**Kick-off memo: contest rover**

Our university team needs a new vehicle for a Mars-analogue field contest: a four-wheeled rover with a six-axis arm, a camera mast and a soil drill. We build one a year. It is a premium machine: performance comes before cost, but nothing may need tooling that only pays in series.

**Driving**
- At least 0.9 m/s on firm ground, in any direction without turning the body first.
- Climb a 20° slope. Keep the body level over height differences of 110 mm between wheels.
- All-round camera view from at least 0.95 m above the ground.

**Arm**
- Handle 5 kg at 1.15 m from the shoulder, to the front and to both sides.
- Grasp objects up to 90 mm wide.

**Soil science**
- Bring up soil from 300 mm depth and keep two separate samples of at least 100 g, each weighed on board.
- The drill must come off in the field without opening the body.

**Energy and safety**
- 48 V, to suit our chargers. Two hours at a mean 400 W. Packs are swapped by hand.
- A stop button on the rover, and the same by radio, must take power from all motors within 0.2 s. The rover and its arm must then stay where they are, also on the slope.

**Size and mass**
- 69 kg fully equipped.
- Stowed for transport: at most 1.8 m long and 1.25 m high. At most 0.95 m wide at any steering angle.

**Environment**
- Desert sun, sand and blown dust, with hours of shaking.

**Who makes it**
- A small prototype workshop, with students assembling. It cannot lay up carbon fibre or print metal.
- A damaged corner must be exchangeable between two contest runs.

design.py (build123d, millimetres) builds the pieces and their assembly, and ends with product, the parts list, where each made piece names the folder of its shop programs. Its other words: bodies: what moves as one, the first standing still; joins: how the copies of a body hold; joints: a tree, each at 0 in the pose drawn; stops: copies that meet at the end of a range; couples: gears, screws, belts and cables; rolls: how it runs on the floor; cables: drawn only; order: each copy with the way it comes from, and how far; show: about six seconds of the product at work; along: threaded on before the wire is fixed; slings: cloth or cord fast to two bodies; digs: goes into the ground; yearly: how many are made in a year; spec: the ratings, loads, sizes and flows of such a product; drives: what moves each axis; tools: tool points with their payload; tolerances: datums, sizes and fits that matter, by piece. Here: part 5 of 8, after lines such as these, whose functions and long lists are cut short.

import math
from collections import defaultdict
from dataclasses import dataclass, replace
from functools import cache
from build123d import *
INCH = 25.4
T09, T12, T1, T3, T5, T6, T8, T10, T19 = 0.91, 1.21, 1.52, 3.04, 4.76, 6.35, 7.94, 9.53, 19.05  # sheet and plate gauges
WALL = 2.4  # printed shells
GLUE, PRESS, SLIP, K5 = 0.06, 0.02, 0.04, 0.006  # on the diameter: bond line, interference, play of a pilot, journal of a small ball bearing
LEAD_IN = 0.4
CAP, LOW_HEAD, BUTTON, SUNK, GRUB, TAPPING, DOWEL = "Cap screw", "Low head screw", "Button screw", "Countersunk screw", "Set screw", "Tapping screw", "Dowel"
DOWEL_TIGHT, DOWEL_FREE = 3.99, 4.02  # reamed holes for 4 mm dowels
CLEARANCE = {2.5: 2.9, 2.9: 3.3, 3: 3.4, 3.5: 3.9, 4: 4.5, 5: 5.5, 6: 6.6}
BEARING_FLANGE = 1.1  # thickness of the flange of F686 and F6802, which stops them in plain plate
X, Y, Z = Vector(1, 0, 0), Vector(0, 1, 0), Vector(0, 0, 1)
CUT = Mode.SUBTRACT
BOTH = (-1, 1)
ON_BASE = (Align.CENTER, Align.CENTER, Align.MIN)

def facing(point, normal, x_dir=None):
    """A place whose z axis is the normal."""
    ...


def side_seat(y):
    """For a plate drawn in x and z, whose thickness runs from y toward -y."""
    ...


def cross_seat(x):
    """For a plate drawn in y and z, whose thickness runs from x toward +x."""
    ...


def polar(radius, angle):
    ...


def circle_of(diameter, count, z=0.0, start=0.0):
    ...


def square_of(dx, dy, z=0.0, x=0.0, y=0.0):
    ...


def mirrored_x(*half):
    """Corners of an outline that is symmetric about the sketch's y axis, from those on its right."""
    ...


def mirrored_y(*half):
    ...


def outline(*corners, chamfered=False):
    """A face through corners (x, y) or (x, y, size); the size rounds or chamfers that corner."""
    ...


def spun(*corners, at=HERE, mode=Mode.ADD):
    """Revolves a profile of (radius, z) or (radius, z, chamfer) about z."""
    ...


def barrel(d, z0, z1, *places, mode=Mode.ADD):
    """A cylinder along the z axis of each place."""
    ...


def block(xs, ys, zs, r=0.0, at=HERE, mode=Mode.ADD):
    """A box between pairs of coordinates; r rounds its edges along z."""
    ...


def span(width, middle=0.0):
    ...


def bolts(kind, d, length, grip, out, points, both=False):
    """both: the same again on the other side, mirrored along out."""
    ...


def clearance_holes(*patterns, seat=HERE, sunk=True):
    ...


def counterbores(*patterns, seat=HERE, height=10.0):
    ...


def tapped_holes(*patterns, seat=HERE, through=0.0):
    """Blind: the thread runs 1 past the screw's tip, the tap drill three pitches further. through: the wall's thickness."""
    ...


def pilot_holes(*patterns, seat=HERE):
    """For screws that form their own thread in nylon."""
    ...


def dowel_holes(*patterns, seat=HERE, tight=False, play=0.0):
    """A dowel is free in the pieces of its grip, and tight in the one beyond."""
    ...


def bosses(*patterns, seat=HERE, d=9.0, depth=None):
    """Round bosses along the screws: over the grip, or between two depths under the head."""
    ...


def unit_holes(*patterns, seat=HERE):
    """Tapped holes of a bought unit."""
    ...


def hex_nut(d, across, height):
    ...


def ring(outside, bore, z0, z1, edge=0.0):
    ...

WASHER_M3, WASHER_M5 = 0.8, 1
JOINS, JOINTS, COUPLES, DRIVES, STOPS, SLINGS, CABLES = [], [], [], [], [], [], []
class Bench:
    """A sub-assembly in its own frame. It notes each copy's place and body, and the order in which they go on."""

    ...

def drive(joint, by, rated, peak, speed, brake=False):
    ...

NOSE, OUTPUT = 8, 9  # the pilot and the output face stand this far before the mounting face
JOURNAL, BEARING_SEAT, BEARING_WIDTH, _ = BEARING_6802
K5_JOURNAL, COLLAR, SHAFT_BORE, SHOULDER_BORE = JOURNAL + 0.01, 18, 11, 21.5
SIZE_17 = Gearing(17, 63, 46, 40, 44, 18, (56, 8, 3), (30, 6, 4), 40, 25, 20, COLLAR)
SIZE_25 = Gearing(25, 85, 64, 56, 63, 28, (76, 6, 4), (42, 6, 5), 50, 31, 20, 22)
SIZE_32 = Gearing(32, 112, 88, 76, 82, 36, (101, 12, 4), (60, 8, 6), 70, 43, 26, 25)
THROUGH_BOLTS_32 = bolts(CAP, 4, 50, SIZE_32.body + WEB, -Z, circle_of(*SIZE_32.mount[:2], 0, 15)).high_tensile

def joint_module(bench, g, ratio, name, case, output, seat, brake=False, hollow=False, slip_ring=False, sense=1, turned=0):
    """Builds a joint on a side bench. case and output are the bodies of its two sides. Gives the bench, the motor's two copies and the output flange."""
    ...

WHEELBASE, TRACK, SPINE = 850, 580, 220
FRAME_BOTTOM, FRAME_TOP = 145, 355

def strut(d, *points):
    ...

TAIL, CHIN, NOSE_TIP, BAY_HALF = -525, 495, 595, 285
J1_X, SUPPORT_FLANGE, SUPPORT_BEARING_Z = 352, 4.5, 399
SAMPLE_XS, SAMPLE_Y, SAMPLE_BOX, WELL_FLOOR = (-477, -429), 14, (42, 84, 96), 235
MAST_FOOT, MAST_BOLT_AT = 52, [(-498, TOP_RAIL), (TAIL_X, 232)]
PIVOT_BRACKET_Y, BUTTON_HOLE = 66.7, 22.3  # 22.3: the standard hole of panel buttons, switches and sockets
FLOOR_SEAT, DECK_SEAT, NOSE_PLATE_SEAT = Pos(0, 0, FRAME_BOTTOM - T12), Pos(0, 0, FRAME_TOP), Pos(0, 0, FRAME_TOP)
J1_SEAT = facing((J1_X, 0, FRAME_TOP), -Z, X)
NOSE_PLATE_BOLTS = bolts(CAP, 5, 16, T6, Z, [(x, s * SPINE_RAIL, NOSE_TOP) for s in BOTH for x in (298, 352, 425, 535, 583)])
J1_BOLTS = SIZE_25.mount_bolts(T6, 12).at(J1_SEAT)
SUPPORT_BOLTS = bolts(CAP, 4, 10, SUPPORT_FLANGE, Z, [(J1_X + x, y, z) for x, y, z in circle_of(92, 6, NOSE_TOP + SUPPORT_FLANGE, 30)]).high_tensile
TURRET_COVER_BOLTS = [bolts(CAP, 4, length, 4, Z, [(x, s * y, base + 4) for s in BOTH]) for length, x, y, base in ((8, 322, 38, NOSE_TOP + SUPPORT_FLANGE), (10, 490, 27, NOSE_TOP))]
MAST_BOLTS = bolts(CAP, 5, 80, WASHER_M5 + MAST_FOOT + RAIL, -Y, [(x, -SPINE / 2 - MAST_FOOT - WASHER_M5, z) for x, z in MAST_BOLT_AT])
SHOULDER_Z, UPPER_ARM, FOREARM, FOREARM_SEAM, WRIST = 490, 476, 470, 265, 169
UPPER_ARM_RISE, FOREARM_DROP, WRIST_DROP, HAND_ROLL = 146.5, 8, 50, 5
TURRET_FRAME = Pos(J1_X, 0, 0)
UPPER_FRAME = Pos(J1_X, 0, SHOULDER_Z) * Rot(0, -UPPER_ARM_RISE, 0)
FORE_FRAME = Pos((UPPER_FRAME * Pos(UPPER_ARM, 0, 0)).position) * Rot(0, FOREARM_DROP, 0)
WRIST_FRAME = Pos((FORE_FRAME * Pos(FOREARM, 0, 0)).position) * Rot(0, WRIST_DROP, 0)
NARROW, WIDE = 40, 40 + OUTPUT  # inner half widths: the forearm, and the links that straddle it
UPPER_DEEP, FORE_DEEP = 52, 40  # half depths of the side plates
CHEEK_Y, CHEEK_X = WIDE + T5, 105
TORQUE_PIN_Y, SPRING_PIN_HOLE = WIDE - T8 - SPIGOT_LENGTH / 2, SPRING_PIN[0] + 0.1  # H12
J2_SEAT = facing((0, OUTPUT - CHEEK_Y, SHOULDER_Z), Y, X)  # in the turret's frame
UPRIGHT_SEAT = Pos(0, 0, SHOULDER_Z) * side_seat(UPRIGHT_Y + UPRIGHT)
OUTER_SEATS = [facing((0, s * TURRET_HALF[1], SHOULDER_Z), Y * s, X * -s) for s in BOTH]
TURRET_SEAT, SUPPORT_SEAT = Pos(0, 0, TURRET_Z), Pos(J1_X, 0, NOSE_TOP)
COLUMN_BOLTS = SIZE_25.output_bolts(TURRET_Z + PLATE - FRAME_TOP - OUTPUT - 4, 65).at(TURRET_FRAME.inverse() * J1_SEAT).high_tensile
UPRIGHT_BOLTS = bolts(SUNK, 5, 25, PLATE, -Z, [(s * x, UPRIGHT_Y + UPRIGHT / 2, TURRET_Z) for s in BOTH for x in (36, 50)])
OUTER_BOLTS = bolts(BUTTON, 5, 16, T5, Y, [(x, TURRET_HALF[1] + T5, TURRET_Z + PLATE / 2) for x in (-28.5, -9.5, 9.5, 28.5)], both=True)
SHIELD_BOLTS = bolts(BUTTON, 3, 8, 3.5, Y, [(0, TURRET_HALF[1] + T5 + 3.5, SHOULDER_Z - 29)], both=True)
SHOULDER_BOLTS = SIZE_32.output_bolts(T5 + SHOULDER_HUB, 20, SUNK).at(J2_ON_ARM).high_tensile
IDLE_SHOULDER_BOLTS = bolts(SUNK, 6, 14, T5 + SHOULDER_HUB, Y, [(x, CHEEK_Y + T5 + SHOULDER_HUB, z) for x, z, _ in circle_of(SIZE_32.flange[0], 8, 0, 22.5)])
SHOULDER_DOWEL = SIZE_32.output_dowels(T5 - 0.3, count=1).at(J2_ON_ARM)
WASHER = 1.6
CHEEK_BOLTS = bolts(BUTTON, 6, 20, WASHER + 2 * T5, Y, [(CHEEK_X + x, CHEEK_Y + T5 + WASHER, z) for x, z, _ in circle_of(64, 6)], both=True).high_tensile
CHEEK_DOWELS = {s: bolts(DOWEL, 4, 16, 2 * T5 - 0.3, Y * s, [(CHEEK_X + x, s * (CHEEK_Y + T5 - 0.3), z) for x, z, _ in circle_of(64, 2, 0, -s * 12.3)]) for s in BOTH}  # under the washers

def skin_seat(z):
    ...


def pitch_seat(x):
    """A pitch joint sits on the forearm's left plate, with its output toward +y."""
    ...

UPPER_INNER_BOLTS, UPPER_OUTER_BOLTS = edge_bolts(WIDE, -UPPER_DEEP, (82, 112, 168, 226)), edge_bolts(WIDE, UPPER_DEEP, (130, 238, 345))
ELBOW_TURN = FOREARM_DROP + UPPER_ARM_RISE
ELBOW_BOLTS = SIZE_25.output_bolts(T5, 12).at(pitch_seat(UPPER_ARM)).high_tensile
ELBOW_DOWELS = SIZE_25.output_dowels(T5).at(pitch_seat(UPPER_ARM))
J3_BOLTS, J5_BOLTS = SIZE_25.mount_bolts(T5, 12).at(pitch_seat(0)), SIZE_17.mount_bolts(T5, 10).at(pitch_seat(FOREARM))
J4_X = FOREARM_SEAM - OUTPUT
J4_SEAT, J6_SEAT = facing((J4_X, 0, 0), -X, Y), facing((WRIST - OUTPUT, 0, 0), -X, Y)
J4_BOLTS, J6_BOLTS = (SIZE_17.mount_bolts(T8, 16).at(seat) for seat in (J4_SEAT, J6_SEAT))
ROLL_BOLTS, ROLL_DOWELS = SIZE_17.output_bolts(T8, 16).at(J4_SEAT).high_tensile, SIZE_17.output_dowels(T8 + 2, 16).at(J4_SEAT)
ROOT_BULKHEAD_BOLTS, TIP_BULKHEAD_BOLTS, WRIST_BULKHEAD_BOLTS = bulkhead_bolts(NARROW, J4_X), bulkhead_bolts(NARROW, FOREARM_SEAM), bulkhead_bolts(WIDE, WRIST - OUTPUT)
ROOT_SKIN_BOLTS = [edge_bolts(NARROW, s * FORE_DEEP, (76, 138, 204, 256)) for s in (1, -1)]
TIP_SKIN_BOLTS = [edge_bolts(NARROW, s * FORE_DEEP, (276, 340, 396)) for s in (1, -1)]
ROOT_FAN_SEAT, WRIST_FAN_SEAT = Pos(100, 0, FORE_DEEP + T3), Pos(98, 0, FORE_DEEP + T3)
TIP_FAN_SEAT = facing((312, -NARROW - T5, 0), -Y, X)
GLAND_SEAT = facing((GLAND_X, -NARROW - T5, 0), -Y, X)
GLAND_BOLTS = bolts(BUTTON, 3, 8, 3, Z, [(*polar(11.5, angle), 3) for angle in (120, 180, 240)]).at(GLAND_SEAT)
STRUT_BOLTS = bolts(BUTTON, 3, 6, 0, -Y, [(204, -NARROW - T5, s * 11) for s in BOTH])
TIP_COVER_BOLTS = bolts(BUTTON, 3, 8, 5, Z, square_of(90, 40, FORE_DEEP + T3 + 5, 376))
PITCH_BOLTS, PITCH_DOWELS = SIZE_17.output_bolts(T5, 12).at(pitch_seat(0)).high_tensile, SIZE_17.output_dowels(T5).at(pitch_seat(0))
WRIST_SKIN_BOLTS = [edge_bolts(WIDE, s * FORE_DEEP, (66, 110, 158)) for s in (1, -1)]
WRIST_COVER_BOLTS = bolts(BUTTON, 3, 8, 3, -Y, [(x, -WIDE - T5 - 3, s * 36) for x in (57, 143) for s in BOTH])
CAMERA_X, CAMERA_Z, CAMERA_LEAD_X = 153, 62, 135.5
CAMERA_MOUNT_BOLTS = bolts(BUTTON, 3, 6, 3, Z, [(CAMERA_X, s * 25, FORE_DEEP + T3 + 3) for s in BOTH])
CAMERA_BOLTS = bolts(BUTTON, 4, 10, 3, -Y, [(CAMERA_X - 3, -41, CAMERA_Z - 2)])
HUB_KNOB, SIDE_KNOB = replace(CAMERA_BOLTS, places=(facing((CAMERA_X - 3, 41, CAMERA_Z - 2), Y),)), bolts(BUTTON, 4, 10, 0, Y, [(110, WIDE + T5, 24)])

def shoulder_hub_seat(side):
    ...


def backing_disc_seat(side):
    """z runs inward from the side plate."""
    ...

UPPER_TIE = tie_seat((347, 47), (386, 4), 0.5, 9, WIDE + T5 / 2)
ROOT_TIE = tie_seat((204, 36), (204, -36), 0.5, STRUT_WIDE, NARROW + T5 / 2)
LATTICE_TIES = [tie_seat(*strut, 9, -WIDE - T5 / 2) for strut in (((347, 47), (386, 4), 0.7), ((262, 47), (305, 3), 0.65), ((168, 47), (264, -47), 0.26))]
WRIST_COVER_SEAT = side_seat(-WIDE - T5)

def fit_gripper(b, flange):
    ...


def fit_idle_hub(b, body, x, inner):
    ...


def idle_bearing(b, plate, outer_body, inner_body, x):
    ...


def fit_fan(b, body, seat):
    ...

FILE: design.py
def fit_arm(rover):
    """From the base outward. Gives the benches of turret, upper arm, forearm and wrist."""
    base = rover.side_bench("arm base")
    base.put("Nose plate", "frame", NOSE_PLATE_SEAT)
    module, j1, _ = joint_module(base, SIZE_25, 160, "J1", "frame", "turret", J1_SEAT, brake=True, slip_ring=True, sense=-1)
    base.take(module, -Z)
    base.screw("frame", J1_BOLTS)
    rover.take(base)
    rover.screw("frame", NOSE_PLATE_BOLTS)
    support = rover.put("Column support", "frame", SUPPORT_SEAT)
    rover.screw("frame", SUPPORT_BOLTS)

    turret, upper, fore, wrist = (Bench(name, frame) for name, frame in (("turret", TURRET_FRAME), ("upper arm", UPPER_FRAME), ("forearm", FORE_FRAME), ("wrist", WRIST_FRAME)))
    turret.steps = upper.steps = fore.steps = wrist.steps = rover.steps
    b = turret.side_bench("column")
    column = b.put("Turret column", "turret", Pos(0, 0, FRAME_TOP + OUTPUT))
    inner, outer = b.bearing(6811, "turret", "frame", Pos(0, 0, SUPPORT_BEARING_Z))
    JOINS.extend([[inner, column, "press"], [outer, support, "glue"]])
    turret.take(b)
    rover.put("Turret cover", "frame")
    rover.screw("frame", *TURRET_COVER_BOLTS)
    b = turret.side_bench("stand")
    b.put("Turret plate", "turret", TURRET_SEAT)
    b.put("Shoulder upright", "turret", UPRIGHT_SEAT)
    b.screw("turret", UPRIGHT_BOLTS)
    turret.take(b)
    turret.screw("turret", COLUMN_BOLTS)
    module, j2, flange = joint_module(turret, SIZE_32, 160, "J2", "turret", "upper arm", J2_SEAT * Rot(0, 0, 120), brake=True, turned=-UPPER_ARM_RISE - 120)
    turret.take(module, -Y)
    turret.screw("turret", THROUGH_BOLTS_32.at(J2_SEAT))

    upper.dowel("upper arm", SHOULDER_DOWEL, flange)
    upper.put("Shoulder cheek", "upper arm", side_seat(-CHEEK_Y), -Y)
    hubs = [upper.put("Shoulder hub", "upper arm", shoulder_hub_seat(-1), -Y)]
    upper.screw("upper arm", SHOULDER_BOLTS)
    b, discs = upper.side_bench("box"), []
    for s, name, seat in ((1, "Upper arm left side", side_seat(WIDE + T5)), (-1, "Upper arm right side", side_seat(-WIDE))):
        side = b.side_bench(name)
        discs.append(side.put("Cheek backing disc", "upper arm", backing_disc_seat(s)))
        side.dowel("upper arm", CHEEK_DOWELS[s], discs[-1])
        side.put(name, "upper arm", seat, Y * s)
        b.take(side, Y * s)
        if s > 0:
            tube = b.put("Torque tube", "upper arm", Pos(CHEEK_X, 0, 0) * side_seat(0), -Y)
    for s, disc in zip((1, -1), discs):
        JOINS.append([tube, disc, "glue"])
        b.put("Spring pin 6x45", "upper arm", Pos(CHEEK_X, s * TORQUE_PIN_Y, 0), Z, 60, press=disc)
    b.put("Upper arm inner skin", "upper arm", skin_seat(-UPPER_DEEP), -Z)
    b.put("Upper arm outer skin", "upper arm", skin_seat(UPPER_DEEP))
    b.screw("upper arm", UPPER_INNER_BOLTS, UPPER_OUTER_BOLTS)  # tightened for good once shoulder and elbow run in their bearings
    upper.take(b, Y)
    b = upper.side_bench("idle cheek")
    b.put("Shoulder cheek", "upper arm", facing((0, CHEEK_Y, 0), Y, X))
    hubs.append(b.put("Shoulder hub", "upper arm", shoulder_hub_seat(1), Y))
    b.bolt("upper arm", IDLE_SHOULDER_BOLTS)
    upper.take(b, Y)
    for place in CHEEK_BOLTS.places:
        upper.put("Cheek washer", "upper arm", place * Pos(0, 0, -WASHER), Plane(place).z_dir, 20)
    upper.screw("upper arm", CHEEK_BOLTS)
    for s, seat, hub in zip(BOTH, OUTER_SEATS, hubs):
        b = turret.side_bench(f"outer upright {s}")
        plate = b.put("Outer upright", "turret", seat)
        pivot = seat * Pos(0, 0, -BEARING_FLANGE)
        inner, outer = b.bearing("F6802", "upper arm", "turret", pivot, -Y * s)
        JOINS.extend([[outer, plate, "press"], [inner, hub, "press"]])
        turret.take(b, Y * s)
        turret.put("Upright shield", "turret", seat * Pos(0, -29, T5), Y * s, 20)
        turret.put("Pivot plug", "upper arm", pivot * Pos(0, 0, BEARING_WIDTH), Y * s, 20, press=hub)
    turret.screw("turret", OUTER_BOLTS, SHIELD_BOLTS)  # the uprights have found their places on the stubs

    b = fore.side_bench("root")
    b.put("Forearm root left side", "forearm", side_seat(NARROW + T5))
    module, j3, elbow_flange = joint_module(b, SIZE_25, 160, "J3", "forearm", "upper arm", pitch_seat(0) * Rot(0, 0, 180), brake=True, turned=ELBOW_TURN)
    b.take(module, -Y)
    b.screw("forearm", J3_BOLTS)
    roll = b.side_bench("roll")
    roll.put("Forearm root bulkhead", "forearm", cross_seat(J4_X))
    module, j4, flange = joint_module(roll, SIZE_17, 100, "J4", "forearm", "forearm tip", J4_SEAT, brake=True, slip_ring=True, sense=-1)
    roll.take(module, -X)
    roll.screw("forearm", J4_BOLTS)
    b.take(roll, -Y)
    inner = idle_bearing(b, b.put("Forearm root right side", "forearm", side_seat(-NARROW), -Y), "forearm", "upper arm", 0)
    b.screw("forearm", ROOT_BULKHEAD_BOLTS, STRUT_BOLTS)
    b.put("Forearm root top", "forearm", skin_seat(FORE_DEEP))
    b.put("Forearm root bottom", "forearm", skin_seat(-FORE_DEEP), -Z)
    b.screw("forearm", *ROOT_SKIN_BOLTS)
    fit_fan(b, "forearm", ROOT_FAN_SEAT)

    b.pin_pair("forearm tip", ROLL_DOWELS, flange)
    bulkhead = b.put("Forearm tip bulkhead", "forearm tip", cross_seat(FOREARM_SEAM), X)
    b.screw("forearm tip", ROLL_BOLTS)
    b.put("Cable bush", "forearm tip", cross_seat(FOREARM_SEAM + T8), X, 20, press=bulkhead)
    tip = b.side_bench("tip")
    tip.put("Forearm tip left side", "forearm tip", side_seat(NARROW + T5))
    module, j5, wrist_flange = joint_module(tip, SIZE_17, 100, "J5", "forearm tip", "wrist", pitch_seat(FOREARM), brake=True, turned=FOREARM_DROP - WRIST_DROP, sense=-1)
    tip.take(module, -Y)
    tip.screw("forearm tip", J5_BOLTS)
    b.take(tip, Y)
    wrist_inner = idle_bearing(b, b.put("Forearm tip right side", "forearm tip", side_seat(-NARROW), -Y), "forearm tip", "wrist", FOREARM)
    b.screw("forearm tip", TIP_BULKHEAD_BOLTS)
    for s in (1, -1):
        b.put("Forearm tip skin", "forearm tip", skin_seat(s * FORE_DEEP), Z * s)
    b.screw("forearm tip", *TIP_SKIN_BOLTS)
    b.put("Forearm cover", "forearm tip", Pos(0, 0, FORE_DEEP + T3))
    b.screw("forearm tip", TIP_COVER_BOLTS)
    fit_fan(b, "forearm tip", TIP_FAN_SEAT)
    b.put("Sleeve gland", "forearm tip", GLAND_SEAT, -Y)
    b.screw("forearm tip", GLAND_BOLTS)
    fore.take(b, Z, 300)
    upper.pin_pair("upper arm", ELBOW_DOWELS, elbow_flange)
    upper.screw("upper arm", ELBOW_BOLTS)
    fit_idle_hub(upper, "upper arm", UPPER_ARM, inner)

    b = wrist.side_bench("box")
    b.put("Wrist bulkhead", "wrist", cross_seat(WRIST - OUTPUT))
    module, j6, flange = joint_module(b, SIZE_17, 100, "J6", "wrist", "hand", J6_SEAT, brake=True, slip_ring=True, sense=-1, turned=-HAND_ROLL)
    b.take(module, -X)
    b.screw("wrist", J6_BOLTS)
    b.put("Wrist left side", "wrist", side_seat(WIDE + T5), Y)
    b.put("Wrist right side", "wrist", side_seat(-WIDE), -Y)
    b.screw("wrist", WRIST_BULKHEAD_BOLTS)
    top = b.put("Wrist top", "wrist", skin_seat(FORE_DEEP))
    b.put("Cable bush", "wrist", Pos(CAMERA_LEAD_X, 0, FORE_DEEP + T3), Z, 20, press=top)
    b.put("Wrist bottom", "wrist", skin_seat(-FORE_DEEP), -Z)
    b.screw("wrist", *WRIST_SKIN_BOLTS)
    fit_fan(b, "wrist", WRIST_FAN_SEAT)
    b.put("Camera mount", "wrist")
    b.screw("wrist", CAMERA_MOUNT_BOLTS)
    b.put("Camera hub", "wrist")
    b.screw("wrist", CAMERA_BOLTS)
    b.put_all("Wrist knob", "wrist", [*HUB_KNOB.places, *SIDE_KNOB.places], Y, 20)
    b.put("Wrist cover", "wrist", WRIST_COVER_SEAT, -Y)
    b.screw("wrist", WRIST_COVER_BOLTS)
    hand = b.side_bench("hand", Rot(HAND_ROLL, 0, 0))
    hand.steps = b.steps
    TOOLS.append({"on": fit_gripper(hand, flange), "at": wrist.point((340, 0, 0)), "payload_kg": 5})
    wrist.take(b, Z, 300)
    wrist.pin_pair("wrist", PITCH_DOWELS, wrist_flange)
    wrist.screw("wrist", PITCH_BOLTS)
    fit_idle_hub(wrist, "wrist", 0, wrist_inner)

    for bench, name, body, seat, plate in ((upper, "Upper arm tie", "upper arm", UPPER_TIE, "Upper arm left side-1"), (fore, "Forearm tie", "forearm", ROOT_TIE, "Forearm root left side-1"),
                                           *((upper, "Lattice tie", "upper arm", seat, "Upper arm right side-1") for seat in LATTICE_TIES)):
        JOINS.append([bench.lay(name, body, seat, "tied"), plate, "tie"])

    # The roll axes turn without end on their slip rings. The links limit the pitch axes, so loops of cable bridge these in place of slip rings
    turret.joint("J1", "hinge", "frame", "turret", (0, 0, FRAME_TOP), Z)
    turret.joint("J2", "hinge", "turret", "upper arm", J2_SEAT.position, Y, (-23, 157))
    fore.joint("J3", "hinge", "upper arm", "forearm", (0, NARROW, 0), -Y, (-2, 268))
    fore.joint("J4", "hinge", "forearm", "forearm tip", (J4_X, 0, 0), X)
    wrist.joint("J5", "hinge", "forearm tip", "wrist", (0, NARROW, 0), Y, (FOREARM_DROP - WRIST_DROP - 100, FOREARM_DROP - WRIST_DROP + 100), after={"J3": 45})
    wrist.joint("J6", "hinge", "wrist", "hand", (WRIST - OUTPUT, 0, 0), X)
    for name, motor, rated, peak, speed in (("J1", j1, 70, 123, 30), ("J2", j2, 150, 260, 25), ("J3", j3, 72, 123, 30), ("J4", j4, 26, 37, 60), ("J5", j5, 26, 37, 60), ("J6", j6, 26, 37, 90)):
        drive(name, motor, rated, peak, speed, brake=True)
    return turret, upper, fore, wrist


TOOLS = []

# ---------------------------------------------------------------- mast: z runs up the tube, which leans back

MAST_Y, MAST_LEAN, MAST_LENGTH, MAST_D, MAST_WALL = -140, 10, 785, 11 / 8 * INCH, 1.2
MAST_FRAME = Pos(-538, MAST_Y, 221) * Rot(0, -MAST_LEAN, 0)
MAST_HEAD_FRAME = Pos(-681, MAST_Y, 1020)  # the underside of the light band
HEAD_R, BAND, DRUM, LENS_Z, STATUS_LIGHT_D = 86, 18, 58, 52, 133
BUTTON_FRAME = Rot(0, 0, -125) * Pos(0, 0, 357) * facing((49, 0, 0), X, Y)  # on the mast: z out of the face, y up
BUTTON_BOX, BUTTON_DEPTH, PILOT_LAMP_AT = (44, 132), 40, (10, 50)
BUTTON_AT = (-36, 0, 33)
RADIO_Z, TIE_Z = 480, (600, 622)
MAST_INLET = facing((0, 0, 160), X, Y)  # where the cables go into the tube
MAST_OUTLETS, MAST_HOLES = [BUTTON_FRAME * Pos(0, -18, -49), facing((0, 0, RADIO_Z - 40), -X, Y)], (8, 16)

MAST_SPACER = (10, 5.3, MAST_FOOT)  # outside, bore, length: the foot's screws clamp these to the frame, not the nylon
MAST_CLAMP_BOLTS = bolts(CAP, 3, 20, 12 + 2 * WASHER_M3, -Y, [(-26.5, -6 - WASHER_M3, z) for z in (162, 177, 192)])
HARNESS_BOLT = bolts(BUTTON, 4, 12, MAST_FOOT - 48 + 2, -Y, [(-521, -SPINE / 2 - MAST_FOOT, 420)])
VISOR = (46, 4.5, 110)  # half width, rise of its arch, reach from the axis

HEAD_SCREWS = circle_of(140, 4, 0, 45)
BAND_BOLTS = bolts(TAPPING, 3.5, 32, BAND + 5, -Z, [(x, y, -5) for x, y, _ in HEAD_SCREWS])
LID_BOLTS = bolts(TAPPING, 3.5, 13, 4, Z, [(x, y, BAND + DRUM + 4) for x, y, _ in HEAD_SCREWS])
CAMERA_SEATS = [Rot(0, 0, turn) * facing((HEAD_R - 1, 0, LENS_Z), X, Y) for turn in range(0, 360, 90)]
MAST_CAMERA_BOLTS = bolts(TAPPING, 2.9, 9.5, 3, Z, [(s * 22, 0, 3) for s in BOTH])
BUTTON_BOX_BOLTS = bolts(TAPPING, 3.5, 45, MAST_D, -Z, [(0, y, -49 - MAST_D / 2) for y in (-52, 52)]).at(BUTTON_FRAME)
BUTTON_FACE_BOLTS = bolts(TAPPING, 2.9, 9.5, 3, Z, [(0, s * 58.5, 3) for s in BOTH]).at(BUTTON_FRAME)


@cache
def make_mast_tube():
    with BuildPart() as part:
        spun((MAST_D / 2 - MAST_WALL, 0), (MAST_D / 2, 0), (MAST_D / 2, MAST_LENGTH), (MAST_D / 2 - MAST_WALL, MAST_LENGTH))
        clearance_holes(BUTTON_BOX_BOLTS)
        barrel(MAST_HOLES[0], 0, 20, *MAST_OUTLETS, mode=CUT)
        barrel(MAST_HOLES[1], 0, 20, MAST_INLET, mode=CUT)
    return part.part


def mast_liner(hole):
    """A soft sleeve in a hole along z, trimmed flush with the tube, whose axis is y."""
    with BuildPart() as part:
        add(ring(hole + 0.3, hole - 2, 12, 20))
        barrel(MAST_D, -20, 20, facing((0, 0, 0), Y), mode=Mode.INTERSECT)
    return part.part


@cache
def make_small_cable_liner():
    return mast_liner(MAST_HOLES[0])


@cache
def make_large_cable_liner():
    return mast_liner(MAST_HOLES[1])


@cache
def make_mast_foot():
    side = [(-557, 214, 4), (-500, 214, 8), (-482, 290, 30), (-482, 355, 30), (-496, 430, 12), (-513, 441, 14), (-531, 434, 12), (-545, 414, 8), (-570, 412), (-545, 270)]
    with BuildPart() as part:
        extrude(side_seat(-SPINE / 2) * outline(*side), MAST_FOOT)
        barrel(MAST_D + 7, -6, 200, MAST_FRAME)
        block((-33, 0), span(12), (154, 200), r=2, at=MAST_FRAME)
        extrude(side_seat(-SPINE / 2) * outline((-517, 246, 4), (-497, 246, 4), (-487, 292, 4), (-487, 333, 4), (-531, 333, 4)), 48, mode=CUT)
        extrude(side_seat(-SPINE / 2) * outline((-536, 358, 4), (-488, 358, 4), (-500, 426, 6), (-528, 428, 6), (-544, 406, 4)), 48, mode=CUT)
        barrel(MAST_D + 0.2, 0, 260, MAST_FRAME, mode=CUT)
        barrel(MAST_D - 8, -20, 0, MAST_FRAME, mode=CUT)
        barrel(20, 0, 45, MAST_FRAME * MAST_INLET, mode=CUT)
        block((-40, 0), span(2), (140, 201), at=MAST_FRAME, mode=CUT)
        clearance_holes(HARNESS_BOLT, MAST_CLAMP_BOLTS.at(MAST_FRAME))
        barrel(MAST_SPACER[0] - 0.08, -MAST_BOLTS.grip, 0, *MAST_BOLTS.places, mode=CUT)
    return part.part


@cache
def make_mast_spacer():
    outside, bore, length = MAST_SPACER
    return ring(outside, bore, -length, 0, 0.3)


@cache
def make_harness_saddle():
    with BuildPart() as part:
        block((-4.5, 12), span(9), (0, 2), r=2)
        block((7, 12), span(9), (2, 6))
        block((6, 13), span(5), (2, 4), mode=CUT)
        barrel(CLEARANCE[4], 0, 2, mode=CUT)
    return part.part


HEAD_CONE = [(-57, 12, 20.5), (-46, 10, 23), (-34, 7, 36), (-20, 3.5, 59), (-4, 0, HEAD_R - 0.5)]  # z, x of the middle, radius


@cache
def make_head_cone():
    socket = MAST_HEAD_FRAME.inverse() * MAST_FRAME
    with BuildPart() as part:
        loft([Pos(x, 0, z) * Face(Wire.make_circle(r)) for z, x, r in HEAD_CONE])
        barrel(2 * HEAD_R, -4.5, 0)
        loft([Pos(x, 0, z + 4) * Face(Wire.make_circle(r - 3)) for z, x, r in HEAD_CONE[2:]], mode=CUT)
        barrel(MAST_D + 6, MAST_LENGTH - 12, MAST_LENGTH + 3, socket)
        bosses(BAND_BOLTS, d=14, depth=(-6, 5))
        barrel(MAST_D + 0.2, MAST_LENGTH - 60, MAST_LENGTH, socket, mode=CUT)
        barrel(MAST_D - 6, MAST_LENGTH, MAST_LENGTH + 10, socket, mode=CUT)
        counterbores(BAND_BOLTS, height=20)
        clearance_holes(BAND_BOLTS)
    return part.part


def head_posts(z0, z1):
    with PolarLocations(75, 4, 45), Locations((0, 0, z0)):
        Box(18, 9, z1 - z0, align=ON_BASE)


@cache
def make_light_band():
    with BuildPart() as part:
        spun((HEAD_R - 2.5, 0), (HEAD_R, 0), (HEAD_R, BAND), (HEAD_R - 2.5, BAND))
        head_posts(0, BAND)
        barrel(STATUS_LIGHT_D + GLUE, 0, BAND, mode=CUT)
        clearance_holes(BAND_BOLTS)
    return part.part


@cache
def make_status_light():
    return ring(STATUS_LIGHT_D, 125, 3, BAND - 3)


@cache
def make_camera_drum():
    r = HEAD_R - 1.5
    with BuildPart() as part:
        spun((r - WALL, BAND), (r, BAND), (r, BAND + DRUM), (r - WALL, BAND + DRUM))
        head_posts(BAND, BAND + DRUM)
        for seat in CAMERA_SEATS:
            block(span(54), span(40), (-9, 0), r=4, at=seat)
            barrel(14, -10, 1, seat, mode=CUT)
            block(span(18), span(24, -2), (-3, 0), r=1.5, at=Rot(0, 0, 32) * seat)  # the flat pad beside each camera
            pilot_holes(MAST_CAMERA_BOLTS.at(seat))
        pilot_holes(BAND_BOLTS, LID_BOLTS)
    return part.part


@cache
def make_mast_camera():
    with BuildPart() as part:
        block(span(52), span(36), (0, 3), r=4)
        block(span(36), span(36), (0, 8), r=4)
        spun((0, 8), (14, 8), (14, 14), (15.5, 14), (15.5, 21), (14.5, 21), (14.5, 23), (16, 23), (16, 36, 0.8), (13, 36), (10, 32), (0, 34))
        barrel(3.6, 8, 9.2, *square_of(28, 28, 0))  # the heads of its case screws
        clearance_holes(MAST_CAMERA_BOLTS)
    return part.part


@cache
def make_head_lid():
    """Its brim is an arched visor over each lens."""
    z, (half, rise, reach) = BAND + DRUM, VISOR
    arch = [Edge.make_three_point_arc((-half, z + up), (0, z + up + rise), (half, z + up)) for up in (0, 3)]
    with BuildPart() as part:
        with BuildPart():
            for turn in range(0, 360, 90):
                extrude(Rot(0, 0, turn) * cross_seat(40) * Face(Wire([*arch, *(Edge.make_line(arch[0] @ k, arch[1] @ k) for k in (0, 1))])), reach - 40, dir=(*polar(1, turn), 0))
            barrel(2 * reach, z, z + 20, mode=Mode.INTERSECT)
        spun((0, z), (HEAD_R + 3, z), (HEAD_R + 3, z + 3, 1), (76, z + 5.5), (66, z + 7), (36, z + 17), (0, z + 17))
        spun((0, z), (64, z), (64, z + 3), (34, z + 14), (0, z + 14), mode=CUT)
        counterbores(LID_BOLTS)
        clearance_holes(LID_BOLTS)
    return part.part


@cache
def make_satellite_aerial():
    with BuildPart() as part:
        spun((0, -6), (30, -6, 2), (30, 14, 1), (0, 14))
    return part.part


@cache
def make_radio():
    back = -MAST_D / 2
    with BuildPart() as part:
        block((back - 34, back - 8), span(46), (RADIO_Z + 22, RADIO_Z + 225), r=9)
        block((back - 14, back - 2), span(36), (RADIO_Z, RADIO_Z + 185), r=4)
        block((back - 9, back + 4), span(24), (TIE_Z[0] - 14, TIE_Z[1] + 14))
        block((back - 30, back - 12), span(22), (RADIO_Z - 8, RADIO_Z + 23), r=6)
        spun((0, 0), (5, 2), (8, 14), (8, 36), (4, 46), (0, 46), at=Pos(back - 26, 0, RADIO_Z - 53))
        for y, lean, spread in ((-13, 3, 42), (13, -47, -6)):
            spun((0, -8), (7, -8), (7, 26), (6.3, 28), (6.3, 132, 3), (0, 132), at=Pos(back - 22, y, RADIO_Z + 220) * Rot(spread, lean, 0))
        barrel(MAST_D, 0, MAST_LENGTH, mode=CUT)
        for z in TIE_Z:
            block((back - 5.4, back - 4), span(50), span(5, z), mode=CUT)
            for s in BOTH:
                block((back - 5, 0), span(14, s * 19), span(5, z), mode=CUT)
    return part.part


@cache
def make_cable_tie():
    r, back = MAST_D / 2, -MAST_D / 2 - 4
    with BuildPart() as part:
        with BuildSketch(Plane.XY.offset(-2.3)):
            for more, mode in ((1.2, Mode.ADD), (0, CUT)):
                Circle(r + more, mode=mode)
                add(outline(*mirrored_y((back - more, 12 + more), polar(r + more, 104))), mode=mode)
        extrude(amount=4.6)
    return part.part


@cache
def make_button_box():
    with BuildPart() as part:
        block(span(BUTTON_BOX[0]), span(BUTTON_BOX[1]), (-BUTTON_DEPTH, 0), r=20)
        block(span(BUTTON_BOX[0] - 2 * WALL), span(BUTTON_BOX[1] - 2 * WALL), (-28, 0), r=18, mode=CUT)
        barrel(MAST_D, 0, MAST_LENGTH, BUTTON_FRAME.inverse(), mode=CUT)
        for s in BOTH:
            block(span(9), span(12, s * 57), (-29, 0), r=3)
        bosses(BUTTON_BOX_BOLTS, seat=BUTTON_FRAME, depth=(MAST_D + 2, MAST_D + 14))
        pilot_holes(BUTTON_BOX_BOLTS, BUTTON_FACE_BOLTS, seat=BUTTON_FRAME)
        barrel(8, -BUTTON_DEPTH, -20, (0, -18), mode=CUT)
    return part.part


@cache
def make_button_face():
    with BuildPart() as part:
        block(span(BUTTON_BOX[0]), span(BUTTON_BOX[1]), (0, 3), r=20)
        barrel(BUTTON_HOLE, 0, 3, *((0, y) for y in BUTTON_AT), mode=CUT)
        barrel(5 + GLUE, 0, 3, PILOT_LAMP_AT, mode=CUT)
        clearance_holes(BUTTON_FACE_BOLTS, seat=BUTTON_FRAME)
    return part.part


@cache
def make_stop_button():
    with BuildPart() as part:
        spun((0, -22), (10, -22), (10, -12), (11, -12), (11, 2), (13, 2), (13, 5), (8, 5), (8, 13), (16, 15), (16, 22), (12, 26), (0, 28))
    return part.part


@cache
def make_stop_collar():
    return ring(34, BUTTON_HOLE, 0, 2, 0.4)


@cache
def make_start_button():
    with BuildPart() as part:
        spun((0, -22), (10, -22), (10, -12), (11, -12), (11, 0), (14.5, 0), (14.5, 9, 1), (11.5, 9), (11.5, 11, 0.8), (0, 11))
    return part.part


@cache
def make_pilot_lamp():
    with BuildPart() as part:
        spun((0, -8), (2.5, -8), (2.5, 3), (3.5, 3), (3.5, 5.5, 1.5), (0, 5.5))
    return part.part


@cache
def make_button_nut():
    return hex_nut(22, 25, 4)


def fit_mast(rover):
    foot = rover.side_bench("mast foot")
    nylon = foot.put("Mast foot", "frame")
    foot.put_all("Mast spacer", "frame", [place * Pos(0, 0, -WASHER_M5) for place in MAST_BOLTS.places], -Y, 60, press=nylon)
    foot.put("Harness saddle", "frame", facing(HARNESS_BOLT.beyond(-2)[0].position, Y, -Z), Y, 60)
    foot.bolt("frame", HARNESS_BOLT)
    rover.take(foot, Z - X, 300)
    rover.nuts("Large washer M5", "frame", [place * Pos(0, 0, -WASHER_M5) for place in MAST_BOLTS.places])
    rover.screw("frame", MAST_BOLTS)
    rover.nuts("Washer M5", "frame", MAST_BOLTS.beyond())
    rover.nuts("Nut M5", "frame", MAST_BOLTS.beyond(WASHER_M5))
    b = rover.side_bench("mast", MAST_FRAME)
    tube = b.put("Mast tube", "frame")
    for name, seat in (*(("Small cable liner", seat) for seat in MAST_OUTLETS), ("Large cable liner", MAST_INLET)):
        b.put(name, "frame", seat, Plane(seat).z_dir, 15, press=tube)
    outward = Plane(BUTTON_FRAME).z_dir
    b.put("Button box", "frame", BUTTON_FRAME, outward)
    b.screw("frame", BUTTON_BOX_BOLTS)
    face = b.side_bench("buttons", BUTTON_FRAME)
    face.put("Pilot lamp", "frame", Pos(*PILOT_LAMP_AT), glue=face.put("Button face", "frame"))
    face.put("Stop collar", "frame", Pos(0, BUTTON_AT[0], 3))
    for name, y in zip(("Stop button", "Start button", "Start button"), BUTTON_AT):
        face.put(name, "frame", Pos(0, y, 3))
        face.put("Button nut", "frame", Pos(0, y, -4), -Z, 40)
    b.take(face, outward)
    b.screw("frame", BUTTON_FACE_BOLTS)
    radio = b.put("Radio", "frame", way=-X)
    for z in TIE_Z:
        tie = b.lay("Cable tie", "frame", Pos(0, 0, z), "tied")
        JOINS.extend([tie, other, "tie"] for other in (tube, radio))

    head = Bench("mast head", MAST_HEAD_FRAME)
    head.put("Head cone", "frame", glue=tube)
    head.put("Status light", "frame", glue=head.put("Light band", "frame"))
    head.put("Camera drum", "frame")
    head.screw("frame", BAND_BOLTS)
    for seat in CAMERA_SEATS:
        head.put("Mast camera", "frame", seat, Plane(seat).z_dir)
        head.screw("frame", MAST_CAMERA_BOLTS.at(seat))
    lid = head.side_bench("lid")
    lid.put("Satellite aerial", "frame", Pos(0, 0, BAND + DRUM), -Z, glue=lid.put("Head lid", "frame"))
    head.take(lid)
    head.screw("frame", LID_BOLTS)
    b.take(head)
    rover.take(b, Plane(MAST_FRAME).z_dir, 250)
    clamp = MAST_CLAMP_BOLTS.at(MAST_FRAME)
    rover.nuts("Large washer M3", "frame", [*(place * Pos(0, 0, -WASHER_M3) for place in clamp.places), *clamp.beyond(-WASHER_M3)])
    rover.bolt("frame", clamp)
    JOINS.append(["Mast foot-1", tube, "clamp"])
    return b, head


# ---------------------------------------------------------------- soil drill: x runs along the tube from the foot plate to the motor

DRILL_FRAME = Pos(-812, 0, 576) * Rot(0, 15, 0)
DRILL_PIVOT, DRILL_TILT, PIVOT_LOBE = (293, -168), 105, 33
SOIL_TUBE, SOIL_TUBE_WALL, TUBE_MOUTH, AUGER_D, AUGER_PITCH, CUTTING_HEAD = 2 * INCH, 2.0, 8, 45, 40, 51
BEVEL = (1.6, 2.7)  # the tube's cutting edge: across its wall, and along it
ROD_D, BUSH_D, BUSH_LENGTH, RODS = 9, 13, 14, [(0, 58), (-45, -25), (45, -25)]
ROD_GROUND, BUSH_BORE = ROD_D - 0.02, ROD_D + 0.02  # f7 in the standard bush's G7
SLEEVE_LENGTH, DRILL_END = 28, 470
# Each rod runs in two bushes behind wipers, 64 over their ends: with the belt 60 off the rods' middle, the carriage would lock only at a friction of 0.53
BUSH_HOUSING, BUSH_HOUSING_D, WIPER = 70, 16, 3
DRILL_CARRIAGE, CARRIAGE_THICK = 386, 30
CLAMP_X = DRILL_CARRIAGE + CARRIAGE_THICK
TUBE_END = CLAMP_X - 5
FEED_RANGE = (SLEEVE_LENGTH - DRILL_CARRIAGE, DRILL_END - DRILL_CARRIAGE - BUSH_HOUSING)
BEAM, BEAM_Y, BEAM_Z, BEAM_START, BEAM_END = INCH, 45, -100, 30, 390
DRILL_HALF = BEAM_Y + BEAM / 2
# The feed: a toothed belt AT5 x 20 round two idlers at the foot
BELT_Y, BELT_WIDE, BELT_BACK, BELT_TOP = -20, 20, 1.2, -54  # BELT_TOP: the toothed side of the upper strand
FEED_TEETH, FEED_PULLEY, IDLER, AXLE_D = 26, 40.2, 30.6, 12  # diameters over the teeth: 26 and 20 of 5 mm pitch
FEED_AXIS, IDLER_AXES = (469, BELT_TOP - FEED_PULLEY / 2), [(20, BELT_TOP - IDLER / 2), (46, BEAM_Z)]
BELT_CLAMP_X, BELT_CLAMP = (DRILL_CARRIAGE + 8, DRILL_CARRIAGE + 38), 6
OUTLET_X, OUTLET_D, WINDOW_X, DRILL_COLLAR = DRILL_CARRIAGE + 13, 20, 366, 43  # 43: the standard collar of power drills
CHUTE = [(OUTLET_X, 7, -19), (OUTLET_X + 1, 13.5, -44), (OUTLET_X + 17, SAMPLE_Y, -88)]  # from the tube's underside, left of its lowest line, down to the sample boxes
SPIKES = [(0, 39), (-18, -104), (18, -104)]


def across_drill(at, y=0.0):
    """z runs to the left, through a point (x, z) of the drill."""
    return facing((at[0], y, at[1]), Y, X)


FOOT_PLATE_SEAT, END_PLATE_SEAT = cross_seat(-T10), cross_seat(DRILL_END)
CARRIAGE_SEAT, CLAMP_SEAT, ON_DRILL_AXIS = cross_seat(DRILL_CARRIAGE), cross_seat(CLAMP_X), cross_seat(0)
DRILL_SIDE_SEATS = [side_seat(-DRILL_HALF), side_seat(DRILL_HALF + T5)]
BEAM_SEATS = [Pos(BEAM_START, s * BEAM_Y, BEAM_Z) for s in BOTH]
PIVOT = (DRILL_FRAME * Pos(DRILL_PIVOT[0], 0, DRILL_PIVOT[1])).position
MOUNT_X, STOP_PIN, STOP_PIN_SEAT = TAIL - T1 - T6, 8, 7.99
STOP_PIN_AT = (PIVOT.X - 38, PIVOT.Z - PIVOT_LOBE - STOP_PIN / 2)  # the upright drill's arms lie on these pins, which take the pull on a stuck tube
PIVOT_BRACKET_SEATS = [side_seat(-PIVOT_BRACKET_Y), side_seat(PIVOT_BRACKET_Y + T10)]
TILT_SEAT = facing((PIVOT.X, PIVOT_BRACKET_Y + T10, PIVOT.Z), Y, X)
TILT_HUB_SEAT = facing((DRILL_PIVOT[0], -DRILL_HALF, DRILL_PIVOT[1]), -Y, X)
TILT_OUTPUT_SEAT = across_drill(DRILL_PIVOT, PIVOT_BRACKET_Y + T10)
FEED_SEAT, FEED_MOTOR_SEAT = across_drill(FEED_AXIS), across_drill(FEED_AXIS, DRILL_HALF + T5)

ROD_BOLTS = [bolts(BUTTON, 5, 20, T10, out, [(x, y, z) for y, z in RODS]) for out, x in ((-X, -T10), (X, DRILL_END + T10))]
SOCKET_SCREWS = bolts(GRUB, 4, 4, -0.6, -X, [(-ROD_GROUND / 2 - 4, 0, z) for z in (8, 20)])
SPIKE_BOLTS = bolts(BUTTON, 5, 16, T10, X, [(0, y, z) for y, z in SPIKES])
FOOT_EDGE_BOLTS = bolts(BUTTON, 4, 12, T5, Y, [(-T10 / 2, DRILL_HALF + T5, z) for z in (-46, -108)], both=True)
END_EDGE_BOLTS = bolts(BUTTON, 4, 12, T5, Y, [(DRILL_END + T10 / 2, DRILL_HALF + T5, z) for z in (-37, -49)], both=True)
BEAM_BOLTS = [bolts(BUTTON, 5, 16, T5, Y, [(x, DRILL_HALF + T5, BEAM_Z) for x in xs], both=True) for xs in ((66,), (275, 325, 378))]
AXLE_BOLTS = [bolts(BUTTON, 5, 12, T5, Y, [(x, DRILL_HALF + T5, z)], both=True) for x, z in IDLER_AXES]
DRAW_BOLTS = bolts(CAP, 4, 35, T10 + IDLER_AXES[0][0] - AXLE_D / 2, -X, [(-T10, s * 44, IDLER_AXES[0][1]) for s in BOTH]).high_tensile  # they tension the belt
COLLAR_SCREW = bolts(GRUB, 4, 5, 0, X, [(AXLE_D / 2 + 5, 0, 0)])
CONTROLLER_BOLTS = bolts(CAP, 4, 30, 21, -Z, [(x, s * BEAM_Y, BEAM_Z - BEAM / 2 - 21) for x in (95, 140) for s in BOTH])
SOIL_TUBE_BOLTS = bolts(TAPPING, 3.5, 16, 0, Y, [(TUBE_END - 6, SOIL_TUBE / 2 + 10, 0)], both=True)  # threaded in the carriage, they pin the tube
CLAMP_BOLTS = bolts(CAP, 4, 45, CARRIAGE_THICK, -X, [(DRILL_CARRIAGE, y, z) for y, z in ((-24, 24), (24, 24), (-24, -24))])
COLLAR_BOLT = bolts(CAP, 5, 25, 13, -Y, [(CLAMP_X + T19 / 2, -12, -36)])
BELT_CLAMP_BOLTS = bolts(TAPPING, 3.5, 16, BELT_CLAMP + BELT_BACK, -Z, square_of(20, BELT_WIDE + 9, BELT_TOP - BELT_CLAMP, sum(BELT_CLAMP_X) / 2, BELT_Y))
FEED_MOTOR_BOLTS = bolts(SUNK, 4, 12, T5, -Z, square_of(26, 26, -T5, -30))
FEED_PINS = [bolts(DOWEL, 4, 24, 3, X, [(12, 0, BELT_Y + 17)]), bolts(DOWEL, 4, 24, 5, X, [(12, 0, DRILL_HALF + T5 + 35)])]  # through pulley and motor hub
TILT_MOUNT_BOLTS = SIZE_25.mount_bolts(T10, 16).at(TILT_SEAT)
TILT_OUTPUT_BOLTS, TILT_DOWELS = SIZE_25.output_bolts(2 * T5, 16).at(TILT_OUTPUT_SEAT).high_tensile, SIZE_25.output_dowels(2 * T5 + 0.5, 16).at(TILT_OUTPUT_SEAT)
PIVOT_BRACKET_BOLTS = bolts(SUNK, 5, 20, T6, X, [(MOUNT_X + T6, s * (PIVOT_BRACKET_Y + T10 / 2), z) for s in BOTH for z in (252, 274, 296)]).high_tensile


@cache
def make_drill_foot_plate():
    with BuildPart() as part:
        with BuildSketch():
            add(outline(*mirrored_x((DRILL_HALF, -122, 3), (DRILL_HALF, -12, 14), (14, 70, 12))))
            Circle(SOIL_TUBE / 2 + 3, mode=CUT)
            with Locations((0, -66)):
                RectangleRounded(62, 50, 6, mode=CUT)
        extrude(amount=T10)
        clearance_holes(ROD_BOLTS[0], SPIKE_BOLTS, DRAW_BOLTS, seat=FOOT_PLATE_SEAT)
        tapped_holes(FOOT_EDGE_BOLTS, seat=FOOT_PLATE_SEAT)
    return part.part


@cache
def make_tube_guide():
    r, bore = SOIL_TUBE / 2, CUTTING_HEAD / 2 + 0.3
    with BuildPart() as part:
        spun((bore, -T10, 0.8), (r + 2.92, -T10, 0.6), (r + 2.92, 0), (r + 6, 0), (r + 6, 18, 0.6), (bore, 18, 1.5))
    return part.part


@cache
def make_ground_spike():
    with BuildPart() as part:
        spun((0, 0), (5.5, 0, 0.3), (5.5, 12), (0.6, 38), (0, 38))
        tapped_holes(bolts(BUTTON, 5, 16, T10, -Z, [(0, 0, -T10)]))
    return part.part


@cache
def make_guide_rod():
    with BuildPart() as part:
        barrel(ROD_GROUND, 0, DRILL_END)
        tapped_holes(*ROD_BOLTS, seat=Pos(0, *RODS[0]) * ON_DRILL_AXIS)
    return part.part


@cache
def make_rod_socket():
    with BuildPart() as part:
        add(ring(18, ROD_D, 0, SLEEVE_LENGTH, 0.5))
        tapped_holes(SOCKET_SCREWS, through=6)
    return part.part


@cache
def make_drill_end_plate():
    low, left, right = BELT_TOP - 3, BELT_Y - BELT_WIDE / 2 - 3.5, BELT_Y + BELT_WIDE / 2 + 3.5
    with BuildPart() as part:
        with BuildSketch():
            add(outline(*mirrored_x((DRILL_HALF, low, 2), (DRILL_HALF, 8, 30), (14, 70, 12)), (left, low), (left, low + 8, 2), (right, low + 8, 2), (right, low)))
            Circle(40, mode=CUT)
        extrude(amount=T10)
        clearance_holes(ROD_BOLTS[1], seat=END_PLATE_SEAT)
        tapped_holes(END_EDGE_BOLTS, seat=END_PLATE_SEAT)
    return part.part


CARRIAGE_OUTLINE = [(56.5, -38, 6), (56.5, -8, 6), (34, 36, 10)]


@cache
def make_drill_carriage():
    """In the drill's frame. The bush housings have room in it, and are bonded while the rods stand in their end plates."""
    with BuildPart() as part:
        extrude(cross_seat(DRILL_CARRIAGE + T1) * outline(*mirrored_x(*CARRIAGE_OUTLINE, (13, 58, 10), (13, 90, 4))), CARRIAGE_THICK - 2 * T1)
        lug = span(BELT_WIDE + 18, BELT_Y)
        block((BELT_CLAMP_X[0], CLAMP_X - T1), lug, (BELT_TOP + BELT_BACK, -37))
        block(BELT_CLAMP_X, lug, (BELT_TOP + BELT_BACK, -42.5))
        add(strut(OUTLET_D + 3.2, *CHUTE) - Pos(0, 0, -38) * Box(1000, 200, 100, align=ON_BASE, mode=Mode.PRIVATE))
        add(strut(OUTLET_D, *CHUTE), mode=CUT)
        barrel(SOIL_TUBE + 0.2, 0, TUBE_END, ON_DRILL_AXIS, mode=CUT)
        barrel(22, 0, CLAMP_X, ON_DRILL_AXIS, mode=CUT)
        barrel(BUSH_HOUSING_D + 0.4, 0, CLAMP_X, *(ON_DRILL_AXIS * Pos(*at) for at in RODS), mode=CUT)
        counterbores(SOIL_TUBE_BOLTS, height=25)
        clearance_holes(CLAMP_BOLTS)
        pilot_holes(SOIL_TUBE_BOLTS, BELT_CLAMP_BOLTS)
    return part.part


@cache
def make_carriage_face():
    with BuildPart() as part:
        extrude(outline(*mirrored_x(*CARRIAGE_OUTLINE, (13, 58, 10), (13, 70, 4))), T1)
        barrel(SOIL_TUBE + 0.6, 0, T1, mode=CUT)
        barrel(BUSH_HOUSING_D + 0.6, 0, T1, *RODS, mode=CUT)
        clearance_holes(CLAMP_BOLTS, seat=CARRIAGE_SEAT)
    return part.part


@cache
def make_bush_housing():
    """Its shoulder lies on the carriage's rear face."""
    r, bore = BUSH_HOUSING_D / 2, BUSH_D / 2
    with BuildPart() as part:
        spun((bore, 0, 0.3), (r, 0, 0.3), (r, CARRIAGE_THICK), (r + 1.25, CARRIAGE_THICK), (r + 1.25, BUSH_HOUSING, 0.5), (bore, BUSH_HOUSING, 0.3))
    return part.part


@cache
def make_rod_bush():
    return ring(BUSH_D + 0.04, BUSH_BORE, 0, BUSH_LENGTH, 0.3)


@cache
def make_rod_wiper():
    """Its lip looks toward z = 0."""
    with BuildPart() as part:
        spun((ROD_GROUND / 2 - 0.15, 0), (BUSH_D / 2 + 0.1, 0), (BUSH_D / 2 + 0.1, WIPER, 0.3), (ROD_GROUND / 2 + 0.6, WIPER))
    return part.part


@cache
def make_soil_tube():
    r, length, seat = SOIL_TUBE / 2, TUBE_END - TUBE_MOUTH, cross_seat(TUBE_MOUTH)
    with BuildPart() as part:
        spun((r - SOIL_TUBE_WALL, 0), (r - BEVEL[0], 0), (r, BEVEL[1]), (r, length), (r - SOIL_TUBE_WALL, length))
        for x, turn in ((OUTLET_X, -70), (WINDOW_X, 145)):
            barrel(OUTLET_D, 0, SOIL_TUBE, Rot(0, 0, turn) * facing((0, 0, x - TUBE_MOUTH), X), mode=CUT)
        barrel(3.7, -SOIL_TUBE_BOLTS.length, 0, *SOIL_TUBE_BOLTS.seen_from(seat), mode=CUT)
    return part.part


@cache
def make_drill_clamp():
    with BuildPart() as part:
        with BuildSketch():
            add(outline(*mirrored_x((12, -42, 2), (12, -31, 0.5), (31, -31, 7), (31, 31, 7))))
            Circle(DRILL_COLLAR / 2, mode=CUT)
            with Locations((0, -32)):
                Rectangle(2, 24, mode=CUT)
        extrude(amount=T19)
        tapped_holes(CLAMP_BOLTS, seat=CLAMP_SEAT, through=T19)
        clearance_holes(COLLAR_BOLT, seat=CLAMP_SEAT)
        tapped_holes(COLLAR_BOLT, seat=CLAMP_SEAT, through=11)
    return part.part


@cache
def make_drill_gearbox():
    with BuildPart() as part:
        spun((7.04, CLAMP_X), (DRILL_COLLAR / 2, CLAMP_X, 0.6), (DRILL_COLLAR / 2, 440), (26, 440, 1), (26, 456), (23, 458), (23, 464), (31, 466, 1), (31, 511), (32, 511), (32, 520), (0, 520), (0, 440.1), (10, 440.1), (10, 432), (7.04, 432))
    return part.part


@cache
def make_drill_motor():
    with BuildPart() as part:
        for z, wide, high, r in ((520, 62, 64, 26), (545, 63, 72, 24), (600, 62, 72, 22), (636, 58, 68, 22), (648, 48, 58, 20)):
            with BuildSketch(Plane.XY.offset(z)):
                RectangleRounded(wide, high, r)
        loft()
        with Locations([(s * 32, y, 612) for s in BOTH for y in (-14, -5, 4, 13)]):
            Box(8, 4, 18, mode=CUT)
        with Locations([(s * 33, 0, 570) for s in BOTH]):
            Box(6, 22, 44, mode=CUT)
        with Locations([(x, 36, z) for x in (-9, 9) for z in (556, 574, 592)]):
            Box(10, 5, 12, mode=CUT)
        for s in BOTH:
            block(span(6, s * 30.5), span(22), (520, 538), r=2)
    return part.part


@cache
def make_drill_spindle():
    with BuildPart() as part:
        spun((0, CLAMP_X - 20), (6, CLAMP_X - 20, 0.8), (6, CLAMP_X - 4), (7, CLAMP_X - 4), (7, 432.1), (9.9, 432.1), (9.9, 440), (0, 440))
    return part.part


@cache
def make_auger():
    """Two blades ahead of the tube cut a hole that is a little wider than it."""
    top, sweep, start = CLAMP_X - 4, 270, TUBE_MOUTH - 1
    rise = AUGER_PITCH * sweep / 360
    blade = Face(Wire([Edge.make_line((4, -1.5, 0), (*polar(AUGER_D / 2, -9), 0)), Edge.make_three_point_arc(polar(AUGER_D / 2, -9), (AUGER_D / 2, 0), polar(AUGER_D / 2, 9)),
                       Edge.make_line((*polar(AUGER_D / 2, 9), 0), (4, 1.5, 0)), Edge.make_line((4, 1.5, 0), (4, -1.5, 0))]))
    flight = Solid.extrude_linear_with_rotation(blade, (0, 0, 0), (0, 0, rise), sweep)
    with BuildPart() as part:
        for turn in (0, 180):
            extrude(Rot(0, 0, turn) * cross_seat(3) * outline((-7, -6), (-1, -2.5), (4, start), (-1, start)), CUTTING_HEAD / 2)
        barrel(CUTTING_HEAD, -6, start, mode=Mode.INTERSECT)
        spun((0, -16), (6, -6), (6, top - 14), (9, top - 13), (9, top, 0.5), (0, top))
        add([Pos(0, 0, start + k * rise) * Rot(0, 0, k * sweep) * flight for k in range(13)])
        barrel(18, top - 26, top - 12)
        barrel(12, top - 18, top, mode=CUT)
    return part.part


AXLE_PROFILE = [(0, -DRILL_HALF), (AXLE_D / 2 - LEAD_IN, -DRILL_HALF), (AXLE_D / 2, LEAD_IN - DRILL_HALF), (AXLE_D / 2, DRILL_HALF - LEAD_IN), (AXLE_D / 2 - LEAD_IN, DRILL_HALF), (0, DRILL_HALF)]


@cache
def make_idler_axle():
    with BuildPart() as part:
        spun(*AXLE_PROFILE)
        tapped_holes(AXLE_BOLTS[0], seat=across_drill(IDLER_AXES[0]))
        tapped_holes(DRAW_BOLTS, seat=across_drill(IDLER_AXES[0]), through=AXLE_D)
    return part.part


IDLER_HALF, AXLE_COLLAR = BELT_WIDE / 2 + 2, 10


def flanged_rim(over_teeth):
    r, side = over_teeth / 2, BELT_WIDE / 2 + 0.5
    return [(r + 2.2, -side - 1), (r + 2.2, -side), (r, -side), (r, side), (r + 2.2, side), (r + 2.2, side + 1)]


@cache
def make_idler_sleeve():
    """The inner rings of its two bearings."""
    with BuildPart() as part:
        spun((AXLE_D / 2 + 0.01, -IDLER_HALF), (7.5, -IDLER_HALF), (7.5, -3), (9, -3), (9, 3), (7.5, 3), (7.5, IDLER_HALF), (AXLE_D / 2 + 0.01, IDLER_HALF))
    return part.part


@cache
def make_idler_pulley():
    rim = flanged_rim(IDLER)
    with BuildPart() as part:
        spun((7.54, rim[0][1]), *rim, (7.54, rim[-1][1]), (7.54, 3.1), (9.1, 3.1), (9.1, -3.1), (7.54, -3.1))
    return part.part


@cache
def make_axle_collar():
    with BuildPart() as part:
        add(ring(22, AXLE_D + 0.02, *span(AXLE_COLLAR), 0.4))
        unit_holes(COLLAR_SCREW)
    return part.part


@cache
def make_feed_shaft():
    shoulder, r, end = DRILL_HALF - BEARING_FLANGE, K5_JOURNAL / 2, DRILL_HALF + T5 + 40
    with BuildPart() as part:
        spun((0, -shoulder - BEARING_WIDTH), (r, -shoulder - BEARING_WIDTH, LEAD_IN), (r, -shoulder), (COLLAR / 2, -shoulder, LEAD_IN), (COLLAR / 2, shoulder, LEAD_IN), (r, shoulder),
             (r, shoulder + BEARING_WIDTH - 0.6), (7, shoulder + BEARING_WIDTH), (7, end, LEAD_IN), (0, end))
        dowel_holes(*FEED_PINS, tight=True)
    return part.part


def pin_hole(pin):
    barrel(DOWEL_FREE, -pin.length - 3, 3, *pin.places, mode=CUT)


@cache
def make_feed_pulley():
    rim, bore = [(r, z + BELT_Y) for r, z in flanged_rim(FEED_PULLEY)], COLLAR / 2 + 0.01
    with BuildPart() as part:
        spun((bore, rim[0][1], LEAD_IN), *rim, (13, rim[-1][1]), (13, BELT_Y + 22, 0.5), (bore, BELT_Y + 22, LEAD_IN))
        pin_hole(FEED_PINS[0])
    return part.part


def belt_loop(more):
    """The face inside a belt that lies this far off its three wheels."""
    wheels = [(Vector(at), d / 2 + more) for at, d in ((FEED_AXIS, FEED_PULLEY), (IDLER_AXES[0], IDLER), (IDLER_AXES[1], IDLER))]
    runs, edges = [], []
    for (a, ra), (b, rb) in zip(wheels, wheels[1:] + wheels[:1]):
        out = Vector(polar(1, math.degrees(math.atan2((b - a).Y, (b - a).X) - math.acos((ra - rb) / (b - a).length))))
        runs.append((a + out * ra, b + out * rb))
    for (start, end), (following, _) in zip(runs, runs[1:] + runs[:1]):
        edges += [Edge.make_line(start, end), Edge.make_tangent_arc(end, end - start, following)]
    return Face(Wire(edges))


@cache
def make_feed_belt():
    with BuildPart() as part:
        extrude(belt_loop(BELT_BACK), BELT_WIDE, dir=Z)
        extrude(belt_loop(0), BELT_WIDE, dir=Z, mode=CUT)
    return part.part
